We need a dressing table that doubles as a desk for children from about eight up, with two mirror-fronted drawers. It joins our cloud-themed bedroom range and should look soft, not like office furniture. Plan on 10,000 a year. It sells at €99, so materials, bought parts and our labour have to stay under €45. We make painted board furniture. We have no edge bander, and we don't work metal or glass.

The worktop has to be 750 mm high to line up with the desk in the same range. It goes under a window sill at 1 m, in a space 1,050 mm wide, and nothing may stick out more than 520 mm from the wall with the drawers shut. Leave the child a knee space at least 700 mm wide and 520 mm high, and room on top for an open A4 book (420 x 297 mm). Pencils shouldn't roll off the back. It should take 30 kg on top with the drawers still running, 3 kg in each drawer, and 5 kg of books somewhere off the floor. A full drawer should open with 25 N or less, stay shut by itself, and not come out when pulled straight. If a mirror breaks, the pieces must stay put.

It ships flat, at no more than 25 kg before the carton, and one parent builds it with household tools. It mustn't wobble when a child writes at it. It has to stand by itself with both drawers open and full. Once it's in place, a child hauling forward with 100 N on its highest point mustn't bring it down. There'll be a plastered wall behind it, with skirting up to 12 mm thick. Expect a heated bedroom and a damp cloth.

**Design reasoning**

**What the numbers ask for**

Worktop height, knee space and drawers share 750 mm. A 15 mm top, a 3 mm gap and a 148 mm drawer front leave 584 mm for the knees.

A full drawer weighs about 5.3 kg: 2.3 kg of its own and 3 kg of contents, or 52 N. Open by 215 mm, its centre of mass is about 117 mm ahead of the front rollers, and the rear rollers are only 57 mm behind them. The rear pair is therefore pushed up with 52 x 117/57 = 107 N, and the front pair carries 159 N.

A 100 N pull at 895 mm gives 89.5 Nm of tipping moment. The desk's 22.5 kg acts about 200 mm behind the front feet and gives back 44 Nm. With both drawers open and full I estimate 30 Nm.

**Three choices that set the layout**

| Question | Option | Result |
|---|---|---|
| What holds the inner runners? | Centre leg | Splits the 776 mm opening into two of 380 mm; 700 is needed |
| | Divider hung from a 22 mm top | About 1.4 kg heavier than a 15 mm top with a rail, and slightly less stiff |
| | **Divider hung from a 15 mm top and a rail on edge** | Knee space stays clear |
| What stops tipping? | Deeper, free-standing desk | At 25 kg the centre of mass must be 365 mm behind the front feet, so about 730 mm deep; 520 is allowed |
| | **Straps to the wall** | Depth stays at 468 mm with knobs |
| What do the drawers run on? | Wooden guides | With friction of 0.3, about 50 N near full opening; 25 is allowed |
| | Ball-bearing runners | Run well, but cost more |
| | **Self-closing roller runners** | Low friction, and the track's slope shuts the drawer |

Two panel sides carry the outer runners. A curved post faces each one and gives the soft outline. The width follows: 776 mm between the sides, 65 mm of post at each end and 5 mm of overhang, or 916 mm.

**Keeping the two drawers from pinching**

If the middle of the top sags, the drawer fronts lean together by an estimated 0.6 mm per millimetre, and the gap between them is 2 mm. Take 300 N spread over the top and 60 N hanging from the divider, as simple beams with E = 3,000 MPa. The top alone sags 7.1 mm, which closes the gap. A 15 x 60 mm rail on edge brings this to 2.1 mm even if it only shares the load. Six dowels between rail and top make them bend more nearly as one.

The rail stands 55 mm behind the sides' front edge. The drawers run under it with 4 mm to spare and lift out ahead of it. The divider is notched round it.

**Drawers that shut themselves**

Both tracks fall 3 mm over the last 30 mm. That 10% slope beats an assumed rolling friction of 4 to 8%. Opening starts at 52 x 0.14 to 0.18, or 7 to 9 N. Near full opening the rollers carry 266 N between them, so friction alone is 11 to 21 N. Bumps on the rails stop the drawer at 215 mm. Raising its front by about 4 degrees frees it for removal.

A child's upward tug would free it too, and drop 5.3 kg with a glass front on the child's legs. So each drawer has two keepers: 30 mm washers on 3.5 mm spacers, screwed up through the drawer rails into the drawer's sides. They reach 7 mm beneath the fixed rails, with a gap of 1.7 mm, of which a full drawer's tilt uses up to 1.2 mm. When the drawer is open they let it rise 1.7 x 57/71 = 1.4 mm at the front rollers, where the stops are 3 mm high. A parent sets them once the drawer is hooked in, and takes them off to remove it.

The front rises about 2 mm before it leaves the top's overhang, hence the 3 mm gap above. Each box is 355 mm wide in a 380.5 mm bay, which leaves 12.75 mm a side for the runners.

**Glass on a moving board**

The mirror is bought cut, drilled and backed with safety film. Two 1 mm foam strips hold it, so the board can swell behind it. The knob's screw pulls on a nylon bush that stands on the board. The bush's sleeve is 4.5 mm long against 4 mm of tape and glass, so the glass is never clamped.

**The strap's pull**

Each strap runs from the top's rear edge to the wall 105 mm lower, so it tightens as the rear feet lift. With full drawers open, the pair must supply 89.5 - 30 = 59.5 Nm at a lever of about 0.47 m: 127 N, or 63 N each.

**Materials and processes at 10,000 a year**

Without an edge bander, MDF is the board: its sawn edges take paint, and the finish wipes clean. Drawer boxes and back come from foil-faced stock and skip the paint line, which serves the price.

| Pieces | Material | Process | What it asks of the shape |
|---|---|---|---|
| Top, sides, shelf, rails, divider | 15 mm MDF, painted | Saw, router, drilling jig | Rectangles (the divider notched), few drill sizes, 3 mm left under cam bores |
| Upstand | 15 mm MDF, painted | Router, drilling jig | True arcs, wide inside curves |
| Posts | 18 mm MDF, painted | Router, turned over for the front edges; drilling jig | One arc each |
| Drawer fronts | 15 mm MDF, painted | Saw, router, drilling jig | Round-ended groove, flat face for the glass |
| Drawer sides and backs | 12 mm faced MDF | Saw, router, drilling jig | Grooves that run right through |
| Drawer bottoms | 3 mm faced MDF | Saw | Plain rectangles with play in the grooves |
| Back halves | 3 mm faced MDF | Saw, drilling jig | Rectangles with two holes |
| Mirrors, knobs, runners, fittings, straps | Glass, zinc, steel, plastics, beech | Bought | Stock sizes and hole patterns, except the mirrors and the keepers' holes in the runners |

Cams and bolts pull the carcass together with a screwdriver; beech dowels locate the boards and take the shear. The dowels go in dry.

**How a parent builds it**

1. Screw the runners to sides and divider, lock the posts to the sides, and screw the top rail into the divider's notch.
2. Join shelf, back rail and top rail to one side, then add the other.
3. Fix the upstand to the top from below, lower the top on and turn its cams.
4. Nail on the two taped back halves, which hold the frame square, and screw on the straps.
5. Build the drawers. Fix the straps to the wall through the holes in the back, then hook the drawers in. Pull each one right open and screw its two keepers on from below.

**Check against the brief**

| Target | Verdict |
|---|---|
| Worktop 750 mm; sill 1 m; width 1,050 mm | Met: 750, 895 and 916 mm |
| 520 mm from the wall | Met: 468 mm to the knobs |
| Knee space 700 x 520 mm | Met in front of the shelf: 776 x 584 mm, and 581 mm high under the keepers' screws |
| Open A4 book, 420 x 297 mm | Met: 916 mm wide and 380 mm deep in front of the upstand |
| Pencils stay on | Met; the upstand leaves about 20 mm open at each end, so beads can escape |
| 30 kg on top, drawers run | To be tested; with creep and the load at the front edge, an estimated 1.7 of the 2 mm gap is used |
| 3 kg a drawer, 25 N | To be tested; worked out at 21 N or less |
| Stays shut; not pulled straight out | To be tested; slope and stops provide for both |
| 5 kg of books | To be tested; the shelf sags about 2 mm as a simple beam |
| Broken glass stays put | To be tested; film and tape |
| 25 kg, flat | Met: about 22.5 kg, 20 kg of it board |
| Household tools | Met: screwdriver, hammer, and a drill for the wall; whether one parent can manage alone is still to be tried |
| No wobble | To be tested; nailed back and back rail |
| Stands with full drawers open | Met by calculation: 30 Nm in hand |
| 100 N at the highest point | To be tested, with the straps in the customer's wall |
| 12 mm skirting | Met: 15 mm behind the sides |
| Heated bedroom, damp cloth | To be tested on the paint; the foil-faced pieces have bare sawn edges, which must be sealed |
| Cloud range, soft look | Cloud-shaped upstand and curved posts; the buyer has yet to judge them |
| €45 | Not costed; roller runners, faced stock and plain sawn panels serve it, but materials, bought parts and labour must be added up before release |

Weak spots I accept:
- The drawers are only 58 mm deep inside.
- The lower cams that hold the posts and the back rail can be seen.

Open points:
- Unstrapped, about 50 N at the crown tips the desk, or 34 N with both full drawers open, so the straps are not optional. The instructions and a warning label on the desk must say so.
- The shelf's front edge is 230 mm behind the worktop's, so long shins will meet it. The shelf must become shallower, unless the buyer agrees to this leg room.
- A 100 N tug up on the front of an open, empty drawer presses each keeper down with an estimated 180 N, and leverage makes that about 590 N on its screw. Before release the keepers must hold the drawer on its front rollers in a test at this load, with the drawer full and empty.
- Each drawer rail needs a 5 mm hole for its keeper, 226 mm from its front end. We don't work metal, so the runners must be bought with it.

design.py (build123d, millimetres) builds the pieces and their assembly, and ends with product, the parts list, where each made piece names the folder of its shop programs. Its other words: bodies: what moves as one, the first standing still; joins: how the copies of a body hold; joints: a tree, each at 0 in the pose drawn; stops: copies that meet at the end of a range; order: each copy with the way it comes from, and how far; show: about six seconds of the product at work; carries: the load of its use; yearly: how many are made in a year; spec: the ratings, loads, sizes and flows of such a product.

FILE: design.py
"""Children's flat-pack dressing table: two mirrored drawers, curved posts, cloud upstand."""
from math import cos, radians, sin, sqrt, tan

from build123d import *


LEFT, RIGHT = 1, -1
HANDS = {"left": LEFT, "right": RIGHT}

# Carcass; y = 0 is the front edge of the sides
BOARD = 15
THIN = 3  # back and drawer bottoms
WORKTOP = 750
UNDER_TOP = WORKTOP - BOARD
OPENING = 776  # between the sides
DEPTH = 380
EDGE_R, CORNER_R = 1.5, 4  # top, upstand, the posts' curves and the shelf's front; the other edges are left square
TOP_W, TOP_D = 916, 400
POST_T, POST_HEAD, POST_WAIST, POST_FOOT = 18, 65, 46, 63
POST_BEVEL = 4  # down the inner edge
CLOUD_H, CLOUD_R = 145, 320  # the upstand's middle lobe
LOBE_X, LOBE_H, LOBE_R, VALLEY_R = 292, 72, 185, 70
UPSTAND_Y = DEPTH - 12  # its middle plane
SHELF_Z, SHELF_D = 340, 170
RAIL_H, RAIL_PLAY = 170, 0.5
RAIL_Y = DEPTH - 12.5  # its middle plane, two bolt diameters from the sides' rear edge
TOP_RAIL_H, TOP_RAIL_Y = 60, 62.5  # on edge under the top, set back so that the drawers lift out ahead of it
DIVIDER_H, NOTCH_R = 150, 7  # notched round the top rail
SEAM, BACK_INSET = 0.4, 1  # the fold between the back's halves; what each is short of half the carcass
FOLD_TAPE_W, FOLD_TAPE_T = 50, 0.2  # behind the fold
BACK_W, BACK_H = OPENING / 2 + BOARD - BACK_INSET, WORKTOP - SHELF_Z + BOARD
SIDE_X, BACK_X = (OPENING + BOARD) / 2, (BACK_W + SEAM) / 2
SHELF_Y, RAIL_Z = DEPTH - SHELF_D / 2, SHELF_Z - BOARD - RAIL_PLAY - RAIL_H / 2
TOP_RAIL_Z, NOTCH_Y = UNDER_TOP - TOP_RAIL_H / 2, TOP_RAIL_Y + BOARD / 2

# Drawers
GAP, TOP_GAP = 2, 3  # beside and above the fronts, which rise by 2 before they are out from under the top
FRONT_W, FRONT_H = (OPENING - 3 * GAP) / 2, 148
FRONT_X, FRONT_Z = (FRONT_W + GAP) / 2, UNDER_TOP - TOP_GAP - FRONT_H / 2
MIRROR_T, MIRROR_HOLE, MIRROR_INSET = 3, 16, 1  # bonded in a jig at the works, inside the board's edges
TAPE_L, TAPE_W, TAPE_T, TAPE_Z = 376, 50, 1, 40  # two foam strips let the board swell behind the glass
FRONT_Y = BOARD + TAPE_T + MIRROR_T - POST_T  # the fronts' rear face; the glass is flush with the posts
WALL, BOX_D, BOX_H = 12, 300, 78
GROOVE_Z, GROOVE_W, GROOVE_DEEP, BOTTOM_PLAY = 19, 3.8, 5, 0.7
BOX_BACK_Y = BOX_D - 16  # middle plane of the drawer's back

# Self-closing roller runner 300, 12.5 a side, holes on the 32 mm cabinet system
RUNNER_L, RUNNER_H, RUNNER_T, RUNNER_GAP, TRAVEL = 300, 24, 1.2, 12.5, 215
RUNNER_BACK, RUNNER_Z, RUNNER_UNDER = 2, 587, 3
RUNNER_HOLES, RUNNER_BOX_HOLES = (37, 165, 261), (40, 250)
KEEPER_X, KEEPER_D, KEEPER_T, SPACER_D, SPACER_T = 226, 30, 1.5, 12, 3.5  # washers under the drawer's sides reach beneath the fixed rails, so a tug can't lift the open drawer off
SPARE_HOLES = (53, 133, 229)  # used on the divider's left face, so that the screws of its two rails miss each other
ROLLER_D, ROLLER_X, RIVET_D = 20, 14, 5
DIP, DIP_L = 3, 30  # both tracks fall over the last of the way in: the drawer's weight shuts it and keeps it shut
TRACK_Z, STOP_H, CATCH_H = 30.5, 3, 1.2  # the flange that rides on the front roller, the bump under it, and the one over the rear roller
RUNNER_Y, REAR_X, HOLE_Z = FRONT_Y + RUNNER_BACK, RUNNER_L - ROLLER_X, DIP + RUNNER_H / 2
RAMP = DIP_L + DIP / DIP_L * ROLLER_D / 4  # from a roller's axle, when shut, to the top of its slope
BAY, BOX_UNDER = (OPENING - BOARD) / 2, 0.5  # the left runner guides; the right one is open and takes up errors of width
BOX_W = BAY - 2 * RUNNER_GAP - BOX_UNDER
BOX_X, BOX_Z = (OPENING + BOARD) / 4, RUNNER_Z + RUNNER_UNDER
BOTTOM_W = BOX_W - 2 * (WALL - GROOVE_DEEP + BOTTOM_PLAY)
BOTTOM_D = BOX_BACK_Y - WALL / 2 + 2 * (GROOVE_DEEP - BOTTOM_PLAY)

# Cam connector 15 with bolt 24, and dowels, to their makers' drilling pattern
CAM_D, CAM_SET, CAM_LOCK = 15, 24, 85  # bore, centre from the edge, degrees turned when tight
CAM_DEEP = {BOARD: 12, WALL: 9.5}
BOLT_BORE, SYSTEM_D, SYSTEM_DEEP = 8, 5, 12
DOWEL_D, DOWEL_L = {BOARD: 8, WALL: 6}, 30
DOWEL_IN_FACE, DOWEL_IN_EDGE, DRILL_POINT = 10, 21, 118  # depths of the holes

# Where the fittings sit
POST_CAMS, POST_DOWELS = (48, 690), range(81, 658, 192)  # heights
TOP_CAMS, TOP_DOWELS = (124, 320), (156, 288)  # from the front, in the sides and the divider
TOP_RAIL_CAM, TOP_RAIL_DOWEL, DIVIDER_SCREWS = 10, -16, (-15, 15)  # above the top rail's middle
TOP_RAIL_DOWELS = (-320, -256, -192, 192, 256, 320)  # they make rail and top bend as one beam
SHELF_CAMS = (-40, 40)  # either side of a dowel
RAIL_CAMS = (-64, 64)  # either side of a dowel
BOX_CAM, BOX_DOWELS, BOX_SCREWS = 48, (30, 66), (33, 63)  # above the drawer's bottom edge
UPSTAND_DOWELS, UPSTAND_SCREWS = range(-240, 241, 120), range(-300, 301, 120)  # for a pull of 100 N at its crown
NAIL_PITCH, NAILS_ACROSS, NAILS_UP = 116, 4, 2  # in each half of the back
FOLD_NAILS, FOLD_NAIL_X = (45, 90, 135), 4  # into the divider: below the worktop, and either side of the fold
GLIDE_D, GLIDE_H, GLIDES = 12, 3, (12, DEPTH - 12)
PEG_D, PEG_L, BARBS = 4, 12, 4  # the glide's peg

# Screws: diameter, length, pilot hole, clearance hole
UPSTAND_SCREW, BOX_SCREW = (3.5, 40, 2.5, 4), (3, 35, 2, 3.4)
RUNNER_SCREW, RAIL_SCREW, STRAP_SCREW = (3.5, 13, 2.5, 4.8), (3, 13, 2, 4), (3.5, 30, 2.5, 4.5)
WALL_SCREW = (4, 40, 3, 4.5)
KEEPER_SCREW = (4, 20, 3, 5)
KNOB_SCREW_L, KNOB_HOLE = 30, 4.5  # ISO 7045 M4

KNOB_D, KNOB_FACETS = 40, 10
KNOB_BASE_H, KNOB_WASHER_T, LOCK_WASHER_T = 15, 1.2, 0.9
SLEEVE_L, BUSH_T = TAPE_T + MIRROR_T + 0.5, 1  # the bush stands on the board, so the knob's screw never loads the glass

# Anti-tip straps: each runs down from the top's rear edge, so it is taut as soon as the rear feet would lift
STRAP_W, STRAP_DROP, STRAP_T, WASHER_T = 15, 105, 1.5, 1
WALL_GAP, ACCESS_D = 12, 20  # from the back to the wall; the hole behind each drawer through which the wall's screw is driven
PLUG_D, PLUG_L = 6, 35

UP, DOWN = (Align.CENTER, Align.CENTER, Align.MIN), (Align.CENTER, Align.CENTER, Align.MAX)
FLIP = Rot(180, 0, 0)


# Every board lies with its bored face on z = 0 and its thickness below.

def edge(x, y, out, t=BOARD):
    """A fitting's place in the middle of a board's edge: z points out of the edge, x to the bored face."""
    return Plane((x, y, -t / 2), x_dir=(0, 0, 1), z_dir=out).location


def cam_seat(t):
    """From a place in the edge to the cam's place in the face, its mouth toward the edge."""
    return Plane((t / 2, 0, -CAM_SET), x_dir=(0, 0, 1), z_dir=(1, 0, 0)).location


def board(x0, x1, y0, y1, t=BOARD):
    with Locations(((x0 + x1) / 2, (y0 + y1) / 2)):
        Box(abs(x1 - x0), y1 - y0, t, align=DOWN)


def bore(places, d, depth=None):
    with Locations(*places):
        Hole(d / 2, depth)


def drill(places, d, depth):
    """Into an edge, where the hole ends in the drill's point."""
    bore(places, d, depth)
    with Locations(*[at * Pos(0, 0, -depth) for at in places]):
        Cone(0, d / 2, d / 2 / tan(radians(DRILL_POINT / 2)), align=DOWN, mode=Mode.SUBTRACT)


def bore_edge_joint(cams, dowels, t=BOARD):
    bore([at * cam_seat(t) for at in cams], CAM_D, CAM_DEEP[t])
    drill(cams, BOLT_BORE, CAM_SET)
    drill(dowels, DOWEL_D[t], DOWEL_IN_EDGE)


def bore_face_joint(bolts, dowels, t=BOARD):
    bore(bolts, SYSTEM_D, SYSTEM_DEEP)
    bore(dowels, DOWEL_D[t], DOWEL_IN_FACE)


def drill_pilots(places, screw, through):
    _, length, pilot, _ = screw
    drill(places, pilot, round(length - through + 2))


def countersink(places, screw, through):
    d, _, _, clearance = screw
    with Locations(*places):
        CounterSinkHole(clearance / 2, d, through, 90)


def groove(x, y, length, z=0):
    """For the drawer's bottom."""
    with BuildSketch(Plane.XY.offset(z)) as slot:
        with Locations((x, y)):
            SlotCenterToCenter(length, GROOVE_W)
    extrude(slot.sketch, amount=GROOVE_DEEP, both=True, mode=Mode.SUBTRACT)


# Each joint: the places of its cams and of its dowels, on the board whose edge is bored

def post_joint(hand):
    return [[edge(0, z, (-hand, 0)) for z in heights] for heights in (POST_CAMS, POST_DOWELS)]


def top_joint(hand):
    return [[edge(hand * y, UNDER_TOP, (0, 1)) for y in depths] for depths in (TOP_CAMS, TOP_DOWELS)]


def end_joint(hand, cams, dowel=0):
    return [[edge(-hand * OPENING / 2, y, (-hand, 0)) for y in across] for across in (cams, [dowel])]


def front_joint(hand):
    return [[edge(0, z, (hand, 0), WALL) for z in heights] for heights in ([BOX_CAM], BOX_DOWELS)]


def runner_holes(hand, holes):
    return [(hand * (RUNNER_Y + x), RUNNER_Z + HOLE_Z) for x in holes]


def glide_holes(hand):
    return [edge(hand * y, GLIDE_H, (0, -1)) for y in GLIDES]


def post_glide_hole(hand):  # keeps the line that the table would tip over at the very front
    return edge(hand * POST_FOOT / 2, GLIDE_H, (0, -1), POST_T)


def rail_holes(hand):
    return [edge(-hand * (RUNNER_BACK + x), 0, (0, -1), WALL) for x in RUNNER_BOX_HOLES]


def keeper_hole(hand):
    return edge(-hand * (RUNNER_BACK + KEEPER_X), 0, (0, -1), WALL)


def top_rail_holes():
    return [edge(x, TOP_RAIL_H / 2, (0, 1)) for x in TOP_RAIL_DOWELS]


def box_holes(hand):
    return [(-hand * BOX_BACK_Y, z) for z in BOX_SCREWS]


def make_top():
    with BuildPart() as top:
        board(-TOP_W / 2, TOP_W / 2, DEPTH - TOP_D, DEPTH)
        fillet(top.edges().filter_by(Axis.Z), CORNER_R)
        fillet([e for face in top.faces().filter_by(Plane.XY) for e in face.edges()], EDGE_R)
        for x in (-SIDE_X, 0, SIDE_X):
            bore_face_joint([(x, y) for y in TOP_CAMS], [(x, y) for y in TOP_DOWELS])
        bore([(x, TOP_RAIL_Y) for x in TOP_RAIL_DOWELS], DOWEL_D[BOARD], DOWEL_IN_FACE)
        countersink([(x, UPSTAND_Y) for x in UPSTAND_SCREWS], UPSTAND_SCREW, BOARD)
        bore([(x, UPSTAND_Y, -BOARD) for x in UPSTAND_DOWELS], DOWEL_D[BOARD], DOWEL_IN_FACE)
        drill_pilots([edge(x, DEPTH, (0, 1)) for x in (-BACK_X, BACK_X)], STRAP_SCREW, THIN + STRAP_T)
    return top.part


def make_upstand():
    with BuildPart() as upstand:
        with BuildSketch() as cloud:
            with Locations((0, CLOUD_H - CLOUD_R)):
                Circle(CLOUD_R)
            with Locations((-LOBE_X, LOBE_H - LOBE_R), (LOBE_X, LOBE_H - LOBE_R)):
                Circle(LOBE_R)
            split(bisect_by=Plane.XZ, keep=Keep.BOTTOM)
            fillet(cloud.vertices().filter_by_position(Axis.Y, 1, LOBE_H), VALLEY_R)
        extrude(amount=-BOARD)
        fillet(upstand.edges().filter_by(GeomType.CIRCLE), EDGE_R)
        drill([edge(x, 0, (0, -1)) for x in UPSTAND_DOWELS], DOWEL_D[BOARD], DOWEL_IN_EDGE)
        drill_pilots([edge(x, 0, (0, -1)) for x in UPSTAND_SCREWS], UPSTAND_SCREW, BOARD)
    return upstand.part


def make_side(hand):
    shelf_z, rail_y = SHELF_Z - BOARD / 2, hand * RAIL_Y
    with BuildPart() as side:
        board(0, hand * DEPTH, GLIDE_H, UNDER_TOP)
        bore_edge_joint(*post_joint(hand))
        bore_edge_joint(*top_joint(hand))
        bore_face_joint([(hand * (SHELF_Y + y), shelf_z) for y in SHELF_CAMS], [(hand * SHELF_Y, shelf_z)])
        bore_face_joint([(rail_y, RAIL_Z + z) for z in RAIL_CAMS], [(rail_y, RAIL_Z)])
        bore_face_joint(*[[(hand * TOP_RAIL_Y, TOP_RAIL_Z + z)] for z in (TOP_RAIL_CAM, TOP_RAIL_DOWEL)])
        bore(runner_holes(hand, RUNNER_HOLES), RUNNER_SCREW[2], SYSTEM_DEEP + 0.5)
        drill(glide_holes(hand), PEG_D, PEG_L + 1)
    return side.part


def make_post(hand):  # it ends level with the side, clear of the floor
    foot, head = (hand * POST_FOOT, GLIDE_H), (hand * POST_HEAD, UNDER_TOP)
    with BuildPart() as post:
        with BuildSketch():
            with BuildLine():
                Polyline(foot, (0, GLIDE_H), (0, UNDER_TOP), head)
                ThreePointArc(head, (hand * POST_WAIST, UNDER_TOP / 2), foot)
            make_face()
        extrude(amount=POST_T, dir=(0, 0, -1))
        fillet(post.faces().sort_by(Axis.Z)[0].edges().filter_by(GeomType.CIRCLE), EDGE_R)
        chamfer(post.faces().sort_by(Axis.Z)[0].edges().filter_by(Axis.Y), POST_BEVEL)
        bore_face_joint(*[[(hand * BOARD / 2, z) for z in heights] for heights in (POST_CAMS, POST_DOWELS)])
        drill([post_glide_hole(hand)], PEG_D, PEG_L + 1)
    return post.part


def make_shelf():
    with BuildPart() as shelf:
        board(-OPENING / 2, OPENING / 2, -SHELF_D / 2, SHELF_D / 2)
        fillet(shelf.edges().filter_by(Axis.X).group_by(Axis.Y)[-1], EDGE_R)
        for hand in (LEFT, RIGHT):
            bore_edge_joint(*end_joint(hand, SHELF_CAMS))
    return shelf.part


def make_back_rail():
    with BuildPart() as rail:
        board(-OPENING / 2, OPENING / 2, -RAIL_H / 2, RAIL_H / 2)
        for hand in (LEFT, RIGHT):
            bore_edge_joint(*end_joint(hand, RAIL_CAMS))
    return rail.part


def make_top_rail():
    with BuildPart() as rail:
        board(-OPENING / 2, OPENING / 2, -TOP_RAIL_H / 2, TOP_RAIL_H / 2)
        for hand in (LEFT, RIGHT):
            bore_edge_joint(*end_joint(hand, [TOP_RAIL_CAM], TOP_RAIL_DOWEL))
        drill(top_rail_holes(), DOWEL_D[BOARD], DOWEL_IN_EDGE)
        countersink([(0, z) for z in DIVIDER_SCREWS], UPSTAND_SCREW, BOARD)
    return rail.part


def make_divider():
    with BuildPart() as divider:
        board(RUNNER_Y, DEPTH, UNDER_TOP - DIVIDER_H, UNDER_TOP)
        with BuildSketch():
            with Locations((0, UNDER_TOP)):
                RectangleRounded(2 * NOTCH_Y, 2 * (TOP_RAIL_H + NOTCH_R), NOTCH_R)
        extrude(amount=-BOARD, mode=Mode.SUBTRACT)
        bore_edge_joint(*top_joint(LEFT))
        drill_pilots([edge(NOTCH_Y, TOP_RAIL_Z + z, (-1, 0)) for z in DIVIDER_SCREWS], UPSTAND_SCREW, BOARD)
        bore(runner_holes(LEFT, RUNNER_HOLES + SPARE_HOLES), RUNNER_SCREW[2])
    return divider.part


def make_back_half():
    with BuildPart() as back:
        board(-BACK_W / 2, BACK_W / 2, -BACK_H, 0, THIN)
        bore([(0, -BOARD / 2)], STRAP_SCREW[3])
        bore([(0, -BOARD / 2 - STRAP_DROP)], ACCESS_D)
    return back.part


def make_drawer_front(hand):
    middle, low = hand * (BOX_X - FRONT_X), BOX_Z - FRONT_Z  # the box, seen from the knob
    with BuildPart() as front:
        board(-FRONT_W / 2, FRONT_W / 2, -FRONT_H / 2, FRONT_H / 2)
        groove(middle, low + GROOVE_Z, BOTTOM_W + 2 * BOTTOM_PLAY)
        for x in (middle - (BOX_W - WALL) / 2, middle + (BOX_W - WALL) / 2):
            bore_face_joint([(x, low + BOX_CAM)], [(x, low + z) for z in BOX_DOWELS], WALL)
        bore([(0, 0)], KNOB_HOLE)
    return front.part


def make_drawer_side(hand):  # bored outside, grooved inside
    with BuildPart() as side:
        board(0, -hand * BOX_D, 0, BOX_H, WALL)
        groove(-hand * BOX_D / 2, GROOVE_Z, BOX_D, -WALL)
        bore_edge_joint(*front_joint(hand), WALL)
        countersink(box_holes(hand), BOX_SCREW, WALL)
        drill_pilots(rail_holes(hand), RAIL_SCREW, RUNNER_T)
        drill([keeper_hole(hand)], KEEPER_SCREW[2], 15)  # ends short of the groove
    return side.part


def make_drawer_back():
    half = BOX_W / 2 - WALL
    with BuildPart() as back:
        board(-half, half, 0, BOX_H, WALL)
        groove(0, GROOVE_Z, 2 * half)
        drill_pilots([edge(end * half, z, (end, 0), WALL) for end in (-1, 1) for z in BOX_SCREWS], BOX_SCREW, WALL)
    return back.part


def make_drawer_bottom():
    with BuildPart() as bottom:
        board(-BOTTOM_W / 2, BOTTOM_W / 2, 0, BOTTOM_D, THIN)
    return bottom.part


# Bought parts

def turned(*outline):
    with BuildPart() as part:
        with BuildSketch(Plane.XZ):
            Polygon(*outline, align=None)
        revolve(axis=Axis.Z)
    return part.part


def cross_recess(z, across, deep):
    with Locations((0, 0, z)):
        Box(across, across / 5, 2 * deep, mode=Mode.SUBTRACT)
        Box(across / 5, across, 2 * deep, mode=Mode.SUBTRACT)


def make_mirror():
    with BuildPart() as glass:
        Box(FRONT_W - 2 * MIRROR_INSET, FRONT_H - 2 * MIRROR_INSET, MIRROR_T, align=UP)
        chamfer(glass.faces().sort_by(Axis.Z)[-1].edges(), 0.5)
        Hole(MIRROR_HOLE / 2)
    return glass.part


def make_mirror_tape():
    with BuildPart() as tape:
        Box(TAPE_L, TAPE_W, TAPE_T, align=UP)
    return tape.part


def make_fold_tape():
    with BuildPart() as tape:
        Box(FOLD_TAPE_W, BACK_H, FOLD_TAPE_T, align=UP)
    return tape.part


def make_knob_crystal():
    """A ball cut into staggered rings of triangular facets, flat where it is bonded to its base."""
    r, rings = KNOB_D / 2, [radians(up) for up in (-65, -40, -12, 18, 52)]
    middle = -r * sin(rings[0])
    points = [Vector(r * cos(up), 0, middle + r * sin(up)).rotate(Axis.Z, (k + n / 2) * 360 / KNOB_FACETS)
              for n, up in enumerate(rings) for k in range(KNOB_FACETS)] + [Vector(0, 0, middle + r)]
    with BuildPart() as crystal:
        ConvexPolyhedron(points)
    return crystal.part


def make_knob_base():  # tapped M4
    with BuildPart() as base:
        with BuildSketch(Plane.XZ):
            with BuildLine():
                Polyline((9, 2), (9, 0), (2, 0), (2, 13), (0, 13), (0, KNOB_BASE_H), (9, KNOB_BASE_H), (9, 13))
                ThreePointArc((9, 13), (5, 7.5), (9, 2))
            make_face()
        revolve(axis=Axis.Z)
    return base.part


def make_knob_bush():
    sleeve, flange, top = MIRROR_HOLE / 2 - 1, MIRROR_HOLE / 2 + 2, SLEEVE_L + BUSH_T
    return turned((2.15, 0), (sleeve, 0), (sleeve, SLEEVE_L), (flange, SLEEVE_L), (flange, top), (2.15, top))


def make_cam(t):
    """For a board t thick; the bolt lies at half that thickness."""
    height, track, off, neck, mouth = CAM_DEEP[t] - 0.2, 5, 1.1, 4.6, 7.4
    with BuildPart() as cam:
        Cylinder(CAM_D / 2 - 0.1, height, align=DOWN)
        with Locations((off, 0, mouth / 2 - t / 2)):  # the off-centre track draws the bolt's head in
            Cylinder(track, height, align=DOWN, mode=Mode.SUBTRACT)
        with BuildSketch(Plane.XZ):  # slot for the bolt's neck
            with Locations((CAM_D * 0.45, -t / 2)):
                Rectangle(CAM_D / 2, neck)
        revolve(axis=Axis.Z, revolution_arc=195, mode=Mode.SUBTRACT)
        with Locations((CAM_D / 2, 0, mouth / 2 - t / 2)):  # mouth for the head, open below
            Box(CAM_D, mouth, height, align=DOWN, mode=Mode.SUBTRACT)
        cross_recess(0, 7.5, 1.8)
    return cam.part


def make_cam_bolt():
    with BuildPart() as bolt:
        add(turned((0, -11), (2, -11), (3.1, -9), (3.1, 0), (3.75, 0), (3.75, 1.5), (3, 1.5), (3, 14.9), (2, 15.9),
                   (2, 19.9), (3.4, 20.4), (3.4, 21.6), (2.6, 22.4), (0, 22.4)))
        cross_recess(22.4, 4, 1.8)
    return bolt.part


def make_dowel(d):
    with BuildPart() as dowel:
        Cylinder(d / 2, DOWEL_L)
        chamfer(dowel.edges().filter_by(GeomType.CIRCLE), 1)
        with PolarLocations(d / 2, 2 * d, start_angle=90 / d):
            Hole(0.4)
    return dowel.part


def make_countersunk_screw(d, length):
    with BuildPart() as screw:
        add(turned((0, 0), (0, -length), (0.15, -length), (d / 2, 1.2 * d - length), (d / 2, -d / 2), (d, 0)))
        cross_recess(0, d, 0.4 * d)
    return screw.part

def make_pan_screw(d, length, head, high):
    with BuildPart() as screw:
        Cylinder(head / 2, high, align=UP)
        fillet(screw.edges().sort_by(Axis.Z)[-1], high / 2)
        Cylinder(d / 2, length, align=DOWN)
        chamfer(screw.edges().sort_by(Axis.Z)[0], d / 8)
        cross_recess(high, head / 2, high / 2)
    return screw.part


def make_washer(hole, d, t):
    return turned((hole / 2, 0), (d / 2, 0), (d / 2, t), (hole / 2, t))


def make_lock_washer():  # pressed flat
    with BuildPart() as washer:
        add(make_washer(4.6, 7.6, LOCK_WASHER_T))
        with Locations(Location((3.8, 0, LOCK_WASHER_T / 2), (30, 0, 0))):
            Box(3.8, 0.28, 4 * LOCK_WASHER_T, mode=Mode.SUBTRACT)
    return washer.part


def make_nail():
    return turned((0, -19.4), (0.7, -17.2), (0.7, 0), (1.6, 0), (1.6, 0.6), (0, 0.6))

def make_glide():  # its barbs are 4.6 across, and are drawn as crushed in the hole
    root, crest, r, step = PEG_D / 2 - 0.2, PEG_D / 2 + 0.05, GLIDE_D / 2, PEG_L / BARBS
    barbs = [p for k in range(BARBS) for p in ((root, k * step - PEG_L), (crest, (k + 0.5) * step - PEG_L), (crest, (k + 1) * step - PEG_L))]
    return turned((0, -PEG_L), *barbs, (r, 0), (r, GLIDE_H - 1), (r - 1, GLIDE_H), (0, GLIDE_H))


def band(line, low, high, z0, z1, mode=Mode.ADD):
    """A strip that follows a line of (x, y), from low to high above it."""
    with BuildSketch(Plane.XY.offset(z0)) as strip:
        Polygon(*[(x, y + low) for x, y in line], *[(x, y + high) for x, y in reversed(line)], align=None)
    extrude(strip.sketch, amount=z1 - z0, dir=(0, 0, 1), mode=mode)


def make_wall_strap():  # as fitted: one end lies on the back, the other on the wall
    r, out = STRAP_W / 2, WALL_GAP - STRAP_T
    with BuildPart() as strap:
        band([(0, 0), (r, 0), (STRAP_DROP - r, out), (STRAP_DROP, out)], 0, STRAP_T, -r, r)
        with Locations(Location((0, 0, 0), (-90, 0, 0)), Location((STRAP_DROP, out, 0), (-90, 0, 0))):
            Cylinder(r, STRAP_T, align=UP)
            Hole(STRAP_SCREW[3] / 2)
    return strap.part


def make_wall_plug():
    r, core = PLUG_D / 2, WALL_SCREW[2] / 2
    return turned((core, 0), (r, 0), (r, 3 - PLUG_L), (r - 1, -PLUG_L), (core, -PLUG_L))


def front_axle(hand):
    return Pos(hand * ROLLER_X, TRACK_Z + DIP - ROLLER_D / 2, 0)


def rear_axle(hand):
    return Pos(hand * REAR_X, RUNNER_T + ROLLER_D / 2, RUNNER_GAP) * FLIP


def lead(height):
    """How far from a roller's axle it meets a bump of this height."""
    return sqrt(height * (ROLLER_D - height))


def make_fixed_rail(hand):
    deep, end = RUNNER_GAP - RUNNER_T - 0.5, REAR_X + ROLLER_D / 2
    fall = (RAMP + ROLLER_X) * DIP / DIP_L
    track = [(0, DIP), (hand * (REAR_X - RAMP), DIP), (hand * RUNNER_L, DIP - fall)]
    lip = 5 if hand == LEFT else RUNNER_T
    with BuildPart() as rail:
        band(track, 0, RUNNER_H, 0, deep)  # a channel, open to the drawer
        band(track, RUNNER_T, RUNNER_H - RUNNER_T, RUNNER_T, deep - RUNNER_T, Mode.SUBTRACT)
        band(track, lip, RUNNER_H - lip, deep - RUNNER_T, deep, Mode.SUBTRACT)
        with Locations((hand * 24, DIP + RUNNER_H, RUNNER_T)):  # cut away for the front roller, and to lift the rear one out
            Box(48, 2 * RUNNER_H - 12, deep, align=UP, mode=Mode.SUBTRACT)
        with Locations((hand * (end + RUNNER_T / 2), RUNNER_H / 2, 0)):  # stops the rear roller when the drawer is shut
            Box(RUNNER_T, RUNNER_H / 2, deep, align=UP)
        with Locations((hand * (REAR_X - TRAVEL - lead(CATCH_H) - 1.5), DIP + RUNNER_H - RUNNER_T - CATCH_H / 2, 0)):  # the open drawer presses its rear roller up behind this
            Box(3, CATCH_H, deep, align=UP)
        countersink([(hand * x, HOLE_Z, RUNNER_T) for x in RUNNER_HOLES + SPARE_HOLES], RUNNER_SCREW, RUNNER_T)
        with Locations(front_axle(hand)):
            Cylinder(ROLLER_D / 2, RUNNER_T, align=UP)
            Cylinder(RIVET_D / 2, deep - 0.6, align=UP)
            with Locations((0, 0, deep - 1.4)):
                Cylinder(4.5, 1, align=UP)
    return rail.part


def make_drawer_rail(hand):
    low, middle = RUNNER_UNDER - RUNNER_T, hand * RUNNER_L / 2
    rise = (RAMP + ROLLER_X) * DIP / DIP_L
    track = [(0, TRACK_Z + rise), (hand * (ROLLER_X + RAMP), TRACK_Z), (hand * RUNNER_L, TRACK_Z)]
    with BuildPart() as rail:
        with Locations((middle, (TRACK_Z + low) / 2, RUNNER_GAP)):  # beside the drawer
            Box(RUNNER_L, TRACK_Z - low, RUNNER_T, align=DOWN)
        band(track, -2 * DIP, 0, RUNNER_GAP - RUNNER_T, RUNNER_GAP)
        band(track, 0, RUNNER_T, 1.6, RUNNER_GAP)  # runs on the front roller
        with Locations((hand * (ROLLER_X + TRAVEL + lead(STOP_H) + 2), TRACK_Z - STOP_H / 2, RUNNER_GAP / 2)):  # meets the front roller when the drawer is open
            Box(4, STOP_H, 6)
        with Locations((middle, low + RUNNER_T / 2, RUNNER_GAP)):  # under the drawer's side
            Box(RUNNER_L, RUNNER_T, WALL, align=UP)
        bore([Location((hand * x, low, RUNNER_GAP + WALL / 2), (90, 0, 0)) for x in RUNNER_BOX_HOLES], RAIL_SCREW[3])
        bore([Location((hand * KEEPER_X, low, RUNNER_GAP + WALL / 2), (90, 0, 0))], KEEPER_SCREW[3])
        with Locations(rear_axle(hand)):
            Cylinder(RIVET_D / 2, RUNNER_GAP - 2, align=UP)
            with Locations((0, 0, RUNNER_GAP - 2.4)):
                Cylinder(4.5, 0.8, align=UP)
    return rail.part


def make_roller(z0, z1):
    return turned((RIVET_D / 2 + 0.1, z0), (ROLLER_D / 2, z0), (ROLLER_D / 2, z1), (RIVET_D / 2 + 0.1, z1))


# Where the boards stand

def wall(hand, x, y=0, z=0):
    """Upright and running back; it faces right if it is a left-hand wall."""
    return Plane((x, y, z), x_dir=(0, hand, 0), z_dir=(hand, 0, 0)).location


def facing(way, x, y, z):
    """Upright and running across; it faces the rear (1) or the front (-1)."""
    return Plane((x, y, z), x_dir=(-way, 0, 0), z_dir=(0, way, 0)).location


TOP_AT = Location((0, 0, UNDER_TOP), (0, 180, 0))
UPSTAND_AT = facing(-1, 0, UPSTAND_Y - BOARD / 2, WORKTOP)
SHELF_AT = Pos(0, SHELF_Y, SHELF_Z - BOARD) * FLIP
RAIL_AT = facing(-1, 0, RAIL_Y - BOARD / 2, RAIL_Z)
TOP_RAIL_AT = facing(-1, 0, TOP_RAIL_Y - BOARD / 2, TOP_RAIL_Z)
DIVIDER_AT = wall(LEFT, BOARD / 2)
SIDE_AT = {h: wall(h, -h * OPENING / 2) for h in (LEFT, RIGHT)}
POST_AT = {h: facing(1, -h * OPENING / 2, 0, 0) for h in (LEFT, RIGHT)}
BACK_AT = {h: facing(1, -h * BACK_X, DEPTH + THIN, WORKTOP) for h in (LEFT, RIGHT)}
FRONT_AT = {h: facing(1, -h * FRONT_X, FRONT_Y, FRONT_Z) for h in (LEFT, RIGHT)}
KNOB_AT = {h: facing(-1, -h * FRONT_X, FRONT_Y - BOARD, FRONT_Z) for h in (LEFT, RIGHT)}
# by drawer, and by that drawer's left or right
WALLS = [(d, h) for d in (LEFT, RIGHT) for h in (LEFT, RIGHT)]
BOX_SIDE_AT = {(d, h): wall(-h, -d * BOX_X - h * BOX_W / 2, FRONT_Y, BOX_Z) for d, h in WALLS}
RUNNER_AT = {(d, h): wall(h, -d * BOX_X - h * BAY / 2, RUNNER_Y, RUNNER_Z) for d, h in WALLS}

JOINTS = {("divider", 0): (DIVIDER_AT, top_joint(LEFT))}
for h in (LEFT, RIGHT):
    JOINTS["post", h] = SIDE_AT[h], post_joint(h)
    JOINTS["top", h] = SIDE_AT[h], top_joint(h)
    JOINTS["shelf", h] = SHELF_AT, end_joint(h, SHELF_CAMS)
    JOINTS["rail", h] = RAIL_AT, end_joint(h, RAIL_CAMS)
    JOINTS["top rail", h] = TOP_RAIL_AT, end_joint(h, [TOP_RAIL_CAM], TOP_RAIL_DOWEL)
BOX_JOINTS = {(d, h): (BOX_SIDE_AT[d, h], front_joint(h)) for d, h in WALLS}

SUNK = FLIP * Pos(0, 0, DOWEL_L / 2 - DOWEL_IN_FACE + 0.5)  # a dowel stands just off its hole's floor
STRAP_AT = {h: BACK_AT[h] * Pos(0, -BOARD / 2) for h in (LEFT, RIGHT)}
HANGING = Plane((0, 0, 0), x_dir=(0, -1, 0), z_dir=(-1, 0, 0)).location  # a strap's length runs down the back
ANCHOR_AT = {h: STRAP_AT[h] * Pos(0, -STRAP_DROP, WALL_GAP) * FLIP for h in (LEFT, RIGHT)}  # on the wall
NAILS = {h: [*[((k - (NAILS_ACROSS - 1) / 2) * NAIL_PITCH, y) for k in range(NAILS_ACROSS) for y in (-BOARD / 2, BOARD / 2 - BACK_H)],
             *[(h * (SIDE_X - BACK_X), -BACK_H * (k + 1) / (NAILS_UP + 1)) for k in range(NAILS_UP)],
             *[(h * (FOLD_NAIL_X - BACK_X), -down + h * BOARD / 2, FOLD_TAPE_T) for down in FOLD_NAILS]] for h in (LEFT, RIGHT)}

# The fittings by group; each comes in along its own z
PLACES = {
    "Cam": {j: [at * e * cam_seat(BOARD) * Rot(0, 0, -CAM_LOCK) for e in cams] for j, (at, (cams, _)) in JOINTS.items()},
    "Drawer cam": {j: [at * e * cam_seat(WALL) * Rot(0, 0, -CAM_LOCK) for e in cams] for j, (at, (cams, _)) in BOX_JOINTS.items()},
    "Cam bolt": {j: [at * e * FLIP for e in cams] for j, (at, (cams, _)) in (JOINTS | BOX_JOINTS).items()},
    "Dowel": {j: [at * e * SUNK for e in dowels] for j, (at, (_, dowels)) in JOINTS.items()}
    | {"upstand": [UPSTAND_AT * edge(x, 0, (0, -1)) * SUNK for x in UPSTAND_DOWELS],
       "under top": [TOP_RAIL_AT * e * SUNK for e in top_rail_holes()]},
    "Drawer dowel": {j: [at * e * SUNK for e in dowels] for j, (at, (_, dowels)) in BOX_JOINTS.items()},
    "Upstand screw": {"top": [TOP_AT * Pos(x, UPSTAND_Y) for x in UPSTAND_SCREWS]},
    "Divider screw": {"top rail": [TOP_RAIL_AT * Pos(0, z) for z in DIVIDER_SCREWS]},
    "Runner screw": {(d, h): [RUNNER_AT[d, h] * Pos(h * x, HOLE_Z, RUNNER_T) for x in (SPARE_HOLES if (d, h) == (LEFT, RIGHT) else RUNNER_HOLES)]
                     for d, h in WALLS},
    "Drawer screw": {(d, h): [BOX_SIDE_AT[d, h] * Pos(p) for p in box_holes(h)] for d, h in WALLS},
    "Rail screw": {(d, h): [BOX_SIDE_AT[d, h] * e * Pos(0, 0, RUNNER_T) for e in rail_holes(h)] for d, h in WALLS},
    "Keeper spacer": {(d, h): [BOX_SIDE_AT[d, h] * keeper_hole(h) * Pos(0, 0, RUNNER_T)] for d, h in WALLS},
    "Keeper washer": {(d, h): [BOX_SIDE_AT[d, h] * keeper_hole(h) * Pos(0, 0, RUNNER_T + SPACER_T)] for d, h in WALLS},
    "Keeper screw": {(d, h): [BOX_SIDE_AT[d, h] * keeper_hole(h) * Pos(0, 0, RUNNER_T + SPACER_T + KEEPER_T)] for d, h in WALLS},
    "Nail": {h: [BACK_AT[h] * Pos(p) for p in NAILS[h]] for h in (LEFT, RIGHT)},
    "Glide": {h: [SIDE_AT[h] * e for e in glide_holes(h)] for h in (LEFT, RIGHT)}
    | {("post", h): [POST_AT[h] * post_glide_hole(h)] for h in (LEFT, RIGHT)},
    "Strap washer": {h: [STRAP_AT[h] * Pos(0, 0, STRAP_T)] for h in (LEFT, RIGHT)}
    | {"wall": [at * Pos(0, 0, STRAP_T) for at in ANCHOR_AT.values()]},
    "Strap screw": {h: [STRAP_AT[h] * Pos(0, 0, STRAP_T + WASHER_T)] for h in (LEFT, RIGHT)},
    "Wall screw": {"wall": [at * Pos(0, 0, STRAP_T + WASHER_T) for at in ANCHOR_AT.values()]},
    "Knob bush": {d: [KNOB_AT[d]] for d in (LEFT, RIGHT)},
    "Knob washer": {d: [FRONT_AT[d]] for d in (LEFT, RIGHT)},
    "Lock washer": {d: [FRONT_AT[d] * Pos(0, 0, KNOB_WASHER_T)] for d in (LEFT, RIGHT)},
    "Knob screw": {d: [FRONT_AT[d] * Pos(0, 0, KNOB_WASHER_T + LOCK_WASHER_T)] for d in (LEFT, RIGHT)},
    "Mirror tape": {d: [KNOB_AT[d] * Pos(0, z) for z in (-TAPE_Z, TAPE_Z)] for d in (LEFT, RIGHT)},
}


def copies(piece, *groups):
    """Name and place of a fitting's copies in these groups, or of all."""
    listed = [(group, at) for group, places in PLACES[piece].items() for at in places]
    return {f"{piece}-{k}": at for k, (group, at) in enumerate(listed, 1) if group in groups or not groups}


def placed(piece, part):
    return [at * part for at in copies(piece).values()]


if __name__ == "__main__":
    assembly = Compound(children=[
        TOP_AT * make_top(),  # Top-1
        UPSTAND_AT * make_upstand(),  # Upstand-1
        SIDE_AT[LEFT] * make_side(LEFT),  # Left side-1
        SIDE_AT[RIGHT] * make_side(RIGHT),  # Right side-1
        POST_AT[LEFT] * make_post(LEFT),  # Left post-1
        POST_AT[RIGHT] * make_post(RIGHT),  # Right post-1
        SHELF_AT * make_shelf(),  # Shelf-1
        RAIL_AT * make_back_rail(),  # Back rail-1
        TOP_RAIL_AT * make_top_rail(),  # Top rail-1
        DIVIDER_AT * make_divider(),  # Divider-1
        *[at * make_back_half() for at in BACK_AT.values()],  # Back half
        facing(1, 0, DEPTH + THIN, WORKTOP - BACK_H / 2) * make_fold_tape(),  # Fold tape-1
        FRONT_AT[LEFT] * make_drawer_front(LEFT),  # Left drawer front-1
        FRONT_AT[RIGHT] * make_drawer_front(RIGHT),  # Right drawer front-1
        *[BOX_SIDE_AT[d, LEFT] * make_drawer_side(LEFT) for d in (LEFT, RIGHT)],  # Left drawer side
        *[BOX_SIDE_AT[d, RIGHT] * make_drawer_side(RIGHT) for d in (LEFT, RIGHT)],  # Right drawer side
        *[facing(-1, -d * BOX_X, FRONT_Y + BOX_BACK_Y - WALL / 2, BOX_Z) * make_drawer_back() for d in (LEFT, RIGHT)],  # Drawer back
        *[Pos(-d * BOX_X, FRONT_Y + BOTTOM_PLAY - GROOVE_DEEP, BOX_Z + GROOVE_Z - GROOVE_W / 2 + THIN) * make_drawer_bottom() for d in (LEFT, RIGHT)],  # Drawer bottom
        *[at * Pos(0, 0, TAPE_T) * make_mirror() for at in KNOB_AT.values()],  # Mirror
        *[at * Pos(0, 0, SLEEVE_L + BUSH_T) * make_knob_base() for at in KNOB_AT.values()],  # Knob base
        *[at * Pos(0, 0, SLEEVE_L + BUSH_T + KNOB_BASE_H) * make_knob_crystal() for at in KNOB_AT.values()],  # Knob crystal
        *[RUNNER_AT[d, LEFT] * make_fixed_rail(LEFT) for d in (LEFT, RIGHT)],  # Left fixed rail
        *[RUNNER_AT[d, RIGHT] * make_fixed_rail(RIGHT) for d in (LEFT, RIGHT)],  # Right fixed rail
        *[RUNNER_AT[d, LEFT] * make_drawer_rail(LEFT) for d in (LEFT, RIGHT)],  # Left drawer rail
        *[RUNNER_AT[d, RIGHT] * make_drawer_rail(RIGHT) for d in (LEFT, RIGHT)],  # Right drawer rail
        *[RUNNER_AT[d, LEFT] * front_axle(LEFT) * make_roller(1.4, 9.1) for d in (LEFT, RIGHT)],  # Left front roller
        *[RUNNER_AT[d, RIGHT] * front_axle(RIGHT) * make_roller(1.4, 9.1) for d in (LEFT, RIGHT)],  # Right front roller
        *[RUNNER_AT[d, LEFT] * rear_axle(LEFT) * make_roller(3.2, 9.9) for d in (LEFT, RIGHT)],  # Left rear roller
        *[RUNNER_AT[d, RIGHT] * rear_axle(RIGHT) * make_roller(3.2, 9.9) for d in (LEFT, RIGHT)],  # Right rear roller
        *placed("Cam", make_cam(BOARD)),  # Cam
        *placed("Drawer cam", make_cam(WALL)),  # Drawer cam
        *placed("Cam bolt", make_cam_bolt()),  # Cam bolt
        *placed("Dowel", make_dowel(DOWEL_D[BOARD])),  # Dowel
        *placed("Drawer dowel", make_dowel(DOWEL_D[WALL])),  # Drawer dowel
        *placed("Upstand screw", make_countersunk_screw(*UPSTAND_SCREW[:2])),  # Upstand screw
        *placed("Divider screw", make_countersunk_screw(*UPSTAND_SCREW[:2])),  # Divider screw
        *placed("Runner screw", make_countersunk_screw(*RUNNER_SCREW[:2])),  # Runner screw
        *placed("Drawer screw", make_countersunk_screw(*BOX_SCREW[:2])),  # Drawer screw
        *placed("Rail screw", make_pan_screw(*RAIL_SCREW[:2], 5.5, 2.4)),  # Rail screw
        *placed("Keeper spacer", make_washer(4.3, SPACER_D, SPACER_T)),  # Keeper spacer
        *placed("Keeper washer", make_washer(5.3, KEEPER_D, KEEPER_T)),  # Keeper washer
        *placed("Keeper screw", make_pan_screw(*KEEPER_SCREW[:2], 8, 2.9)),  # Keeper screw
        *placed("Nail", make_nail()),  # Nail
        *placed("Glide", make_glide()),  # Glide
        *[at * HANGING * make_wall_strap() for at in STRAP_AT.values()],  # Wall strap
        *[at * make_wall_plug() for at in ANCHOR_AT.values()],  # Wall plug
        *placed("Strap washer", make_washer(4.3, 12, WASHER_T)),  # Strap washer
        *placed("Strap screw", make_pan_screw(*STRAP_SCREW[:2], 6.6, 2.9)),  # Strap screw
        *placed("Wall screw", make_pan_screw(*WALL_SCREW[:2], 8, 2.9)),  # Wall screw
        *placed("Knob bush", make_knob_bush()),  # Knob bush
        *placed("Knob washer", make_washer(4.3, 16, KNOB_WASHER_T)),  # Knob washer
        *placed("Lock washer", make_lock_washer()),  # Lock washer
        *placed("Mirror tape", make_mirror_tape()),  # Mirror tape
        *placed("Knob screw", make_pan_screw(4, KNOB_SCREW_L, 8, 3.1)),  # Knob screw
    ])


# The product

def way(at):
    return [round(v, 6) for v in at.z_axis.direction]


def put(name, side, travel):
    return {"put": [name], "from": side, "travel": travel}


def fit(piece, *groups):
    return [put(name, way(at), 45) for name, at in copies(piece, *groups).items()]


def lock(piece, *groups):
    """Each cam goes in over its bolt's head and is turned tight."""
    return [put(name, way(at), 15) | {"turn": {"at": list(at.position), "axis": way(at), "angle": CAM_LOCK}}
            for name, at in copies(piece, *groups).items()]


def runner(part, d, h):
    return f"{'Left' if h == LEFT else 'Right'} {part}-{1 if d == LEFT else 2}"


def fixed_rail_steps(d, h):
    return [{"put": [runner("fixed rail", d, h), runner("front roller", d, h)], "from": [h, 0, 0], "travel": 20}, *fit("Runner screw", (d, h))]


def across(h):
    return ("shelf", h), ("rail", h), ("top rail", h)


def side_steps(name, h):
    return [{"group": f"{name} post", "steps": [{"put": [f"{name.title()} post-1"]}, *fit("Cam bolt", ("post", h)), *fit("Dowel", ("post", h)),
                                                *fit("Glide", ("post", h))]},
            {"put": [f"{name.title()} side-1"]}, *fixed_rail_steps(h, h), *fit("Glide", h),
            *fit("Cam bolt", *across(h)), *fit("Dowel", *across(h)),
            put(f"@{name} post", [0, -1, 0], 30), *lock("Cam", ("post", h))]


def drawer_steps(name, d):
    n, walls = 1 if d == LEFT else 2, [(d, LEFT), (d, RIGHT)]
    return [{"group": f"{name} front", "steps": [{"put": [f"{name.title()} drawer front-1"]}, *fit("Mirror tape", d), put(f"Mirror-{n}", [0, -1, 0], 10),
                                                 *fit("Cam bolt", *walls)]},
            {"put": [f"Drawer back-{n}"]}, *[put(runner("drawer side", d, h), [-h, 0, 0], 20) for _, h in walls], *fit("Drawer screw", *walls),
            *[put(dowel, [0, -1, 0], DOWEL_L) for dowel in copies("Drawer dowel", *walls)],
            put(f"Drawer bottom-{n}", [0, -1, 0], BOX_D), put(f"@{name} front", [0, -1, 0], 30), *lock("Drawer cam", *walls),
            *[{"put": [runner("drawer rail", d, h), runner("rear roller", d, h)], "from": [0, 0, -1], "travel": 30} for _, h in walls],
            *fit("Rail screw", *walls), *fit("Knob bush", d),
            {"put": [f"Knob base-{n}", f"Knob crystal-{n}"], "from": [0, -1, 0], "travel": 20},
            *fit("Knob washer", d), *fit("Lock washer", d), *fit("Knob screw", d)]

def drawer_copies(name, d):
    n, walls = 1 if d == LEFT else 2, [(d, LEFT), (d, RIGHT)]
    return [f"{name.title()} drawer front-1", *[runner(part, *w) for part in ("drawer side", "drawer rail") for w in walls],
            *[f"{piece}-{n}" for piece in ("Drawer back", "Drawer bottom", "Mirror", "Knob base", "Knob crystal")],
            *[c for piece in ("Mirror tape", "Knob bush", "Knob washer", "Lock washer", "Knob screw") for c in copies(piece, d)],
            *[c for piece in ("Drawer cam", "Cam bolt", "Drawer dowel", "Drawer screw", "Rail screw",
                                "Keeper spacer", "Keeper washer", "Keeper screw") for c in copies(piece, *walls)]]


def bought(name, material, finish, grams, **more):
    return {"bought": name, "material": material, "finish": finish, "grams": grams, **more}


def thread(d, pitch, z0, z1, male=True):
    return [{"male": male, "d": d, "pitch": pitch, "from": [0, 0, z0], "to": [0, 0, z1]}]


def chipboard_screw(screw, grams):
    d, length, *_ = screw
    return bought(f"pan-head chipboard screw {d} x {length}", "zinc steel", "zinc steel", grams, threads=thread(d, -0.5 * d, 0, -length))


PAINTED = ["Top", "Upstand", "Left side", "Right side", "Left post", "Right post", "Shelf", "Back rail", "Top rail", "Divider",
           "Left drawer front", "Right drawer front"]
FACED = ["Back half", "Left drawer side", "Right drawer side", "Drawer back", "Drawer bottom"]  # cut from stock that comes faced in white foil
RUNNER_PARTS = {"fixed rail": ("mild steel S235", "white paint", 139), "drawer rail": ("mild steel S235", "white paint", 130),
                "front roller": ("PA6", "white plastic", 2), "rear roller": ("PA6", "white plastic", 2)}
KNOB = "crystal cabinet knob 40 mm, faceted, M4"
ROLLERS = [(runner(part, d, h), body, RUNNER_AT[d, h] * axle(h)) for name, d in HANDS.items() for h in (LEFT, RIGHT)
           for part, body, axle in (("front roller", "carcass", front_axle), ("rear roller", f"{name} drawer", rear_axle))]
# The rear rollers go over the front ones, and past both stops with the drawer's front lifted by 4 degrees; moved level
HOOK_IN = [[0, -DIP_L, DIP], [0, DIP_L - TRAVEL - 36, 0], [0, 0, 30], [0, -90, 0]]
TOP_JOINTS = ("top", LEFT), ("top", RIGHT), ("divider", 0)

product = {
    "name": "Children's dressing table with two mirrored drawers",
    "yearly": 10000,

    "pieces": {
        **{name: {"folder": name.lower().replace(" ", "_"), "material": "MDF", "finish": finish}
           for names, finish in ((PAINTED, "white paint"), (FACED, "white plastic")) for name in names},
        **{f"{name.title()} {part}": bought(f"self-closing bottom-mount roller runner 300 with double lift-out stop, {name}, opens 215, 25 kg a pair", *data)
           for name in HANDS for part, data in RUNNER_PARTS.items()},
        "Mirror": bought("mirror glass 383 x 146 x 3, polished edges, dubbed corners, hole 16, safety film", "glass", "chrome", 418),
        "Mirror tape": bought("double-sided foam mirror tape 50 x 1, cut 376 long", "foam", "white plastic", 2),
        "Fold tape": bought("self-adhesive reinforced back-panel tape 50 x 0.2, cut 425 long", "PET", "white plastic", 4, flexible=True),
        "Knob crystal": bought(KNOB, "glass", "clear", 78),
        "Knob base": bought(KNOB, "zinc", "chrome", 15, threads=thread(4, 0.7, 0, 13, male=False)),
        "Knob bush": bought("shoulder washer M4, 20 x 1, sleeve 14 x 4.5, nylon", "PA6", "white plastic", 1),
        "Knob washer": bought("large or penny washer M4, 16 x 1.2, zinc steel", "mild steel", "zinc steel", 1.8),
        "Lock washer": bought("spring lock washer M4, DIN 127 B, 4.1 x 7.6 x 0.9", "zinc steel", "zinc steel", 0.2),
        "Knob screw": {"bought": "ISO7045 M4x30"},
        "Cam": bought("cabinet cam fitting 15 x 11.8, board 15, for bolt 24 or 34, zinc", "zinc", "zinc", 7),
        "Drawer cam": bought("cabinet cam fitting 15 x 9.3, board 12, for bolt 24 or 34, zinc", "zinc", "zinc", 5),
        "Cam bolt": bought("cam connector bolt 24, wood thread, 5 mm hole, for 15 mm cam", "zinc steel", "zinc steel", 6.5, threads=thread(6.2, -2.2, 0, -11)),
        "Dowel": bought("wood dowel 8 x 30, beech, fluted", "beech", "beech", 1),
        "Drawer dowel": bought("wood dowel 6 x 30, beech, fluted", "beech", "beech", 0.6),
        "Runner screw": {"bought": "WOOD 3.5x13"},
        "Upstand screw": {"bought": "WOOD 3.5x40"},
        "Drawer screw": {"bought": "WOOD 3x35"},
        "Divider screw": {"bought": "WOOD 3.5x40"},
        "Rail screw": chipboard_screw(RAIL_SCREW, 0.7),
        "Keeper spacer": bought("round spacer M4, 12 x 3.5, nylon", "PA6", "white plastic", 0.4),
        "Keeper washer": bought("large or penny washer M5, 30 x 1.5, zinc steel", "zinc steel", "zinc steel", 8),
        "Keeper screw": chipboard_screw(KEEPER_SCREW, 1.8),
        "Strap screw": chipboard_screw(STRAP_SCREW, 2),
        "Wall screw": chipboard_screw(WALL_SCREW, 3),
        "Wall plug": bought("universal wall plug 6 x 35, nylon, for screws 4 to 5", "PA6", "grey plastic", 0.8),  # drawn as it sits in the room's wall
        "Strap washer": bought("large or penny washer ISO7093 M4, 12 x 1, zinc steel", "zinc steel", "zinc steel", 0.8),
        "Wall strap": bought("furniture anti-tip strap 15 x 120, nylon", "PA6", "white plastic", 3, flexible=True),
        "Nail": bought("nail 1.4 x 20, flat head 3.2, steel", "mild steel wire", "bright steel", 0.25),
        "Glide": bought("knock-in furniture glide 12 x 3, barbed peg for 4 mm hole", "HDPE", "dark grey plastic", 0.8),
    },
    "bodies": {"carcass": [], **{f"{name} drawer": drawer_copies(name, d) for name, d in HANDS.items()},
               **{roller.lower(): [roller] for roller, *_ in ROLLERS}},
    "joins": [*[[tape, other, "glue"] for n, (name, d) in enumerate(HANDS.items(), 1) for tape in copies("Mirror tape", d)
                for other in (f"{name.title()} drawer front-1", f"Mirror-{n}")],
              *[["Fold tape-1", f"Back half-{n}", "glue"] for n in (1, 2)],
              *[[glide, f"{name.title()} {piece}-1", "press"] for name, h in HANDS.items()
                for piece, group in (("side", h), ("post", ("post", h))) for glide in copies("Glide", group)]],
    # A drawer climbs out of its runners' dips and then runs level; one straight slide from its shut to its open place
    "joints": [*[{"name": f"{name} drawer", "type": "slide", "on": "carcass", "moves": f"{name} drawer",
                  "at": [-d * BOX_X, 0, RUNNER_Z + HOLE_Z], "axis": [0, -1, DIP / TRAVEL], "range": [0, TRAVEL]} for name, d in HANDS.items()],
               *[{"name": roller.lower(), "type": "hinge", "on": body, "moves": roller.lower(), "at": list(at.position), "axis": [1, 0, 0]}
                 for roller, body, at in ROLLERS]],  # idlers: they carry the drawer and drive nothing
    "stops": [stop for name, d in HANDS.items() for stop in (
        *[{"joint": f"{name} drawer", "at": 0, "between": [runner("rear roller", d, h), runner("fixed rail", d, h)]} for h in (LEFT, RIGHT)],
        *[{"joint": f"{name} drawer", "at": TRAVEL, "between": [runner("drawer rail", d, h), runner("front roller", d, h)]} for h in (LEFT, RIGHT)])],
    "order": [
        *[{"group": f"{name} side", "steps": side_steps(name, h)} for name, h in HANDS.items()],
        {"group": "divider", "steps": [{"put": ["Divider-1"]}, *fixed_rail_steps(LEFT, RIGHT), *fixed_rail_steps(RIGHT, LEFT),
                                       put("Top rail-1", [0, -1, 0], NOTCH_Y), *fit("Divider screw")]},
        {"group": "top", "steps": [{"put": ["Top-1"]}, *fit("Dowel", "upstand"), put("Upstand-1", [0, 0, 1], 30), *fit("Upstand screw"),
                                   *fit("Cam bolt", *TOP_JOINTS), *fit("Dowel", *TOP_JOINTS, "under top")]},
        {"group": "back", "steps": [{"put": ["Back half-1", "Back half-2"]}, put("Fold tape-1", [0, 1, 0], 10)]},
        *[{"group": f"{name} drawer", "steps": drawer_steps(name, d)} for name, d in HANDS.items()],
        {"put": ["@left side"]}, *[put(name, [1, 0, 0], 30) for name in ("Back rail-1", "Shelf-1", "@divider")], *lock("Cam", *across(LEFT)),
        put("@right side", [1, 0, 0], 30), *lock("Cam", *across(RIGHT)),
        put("@top", [0, 0, 1], 180), *lock("Cam", *TOP_JOINTS),
        put("@back", [0, 1, 0], 20), *fit("Nail"),
        *[put(f"Wall strap-{n}", [0, 1, 0], 20) for n in (1, 2)], *fit("Strap washer", LEFT, RIGHT), *fit("Strap screw"),
        *[put(f"Wall plug-{n}", [0, 1, 0], 20) for n in (1, 2)], *fit("Strap washer", "wall"), *fit("Wall screw"),
        *[{"put": [f"@{name} drawer"], "path": HOOK_IN} for name in HANDS],
        *[step for w in WALLS for piece in ("Keeper spacer", "Keeper washer", "Keeper screw") for step in fit(piece, w)],
    ],
    "show": [{"move": {"left drawer": TRAVEL}, "seconds": 1.5}, {"move": {"right drawer": TRAVEL}, "seconds": 1.5},
             {"move": {"left drawer": 0}, "seconds": 1.5}, {"move": {"right drawer": 0}, "seconds": 1.5}],
    "carries": [{"on": ["Top-1"], "newtons": 300}, {"on": ["Shelf-1"], "newtons": 50},
                {"on": ["Drawer bottom-1"], "newtons": 30}, {"on": ["Drawer bottom-2"], "newtons": 30}],
    "spec": {"size": [TOP_W, None, WORKTOP + CLOUD_H], "grams": 22500,
             "loads": [{"on": "Upstand-1", "newtons": 100, "way": [0, -1, 0], "at": [0, UPSTAND_Y, WORKTOP + CLOUD_H]}]},
}
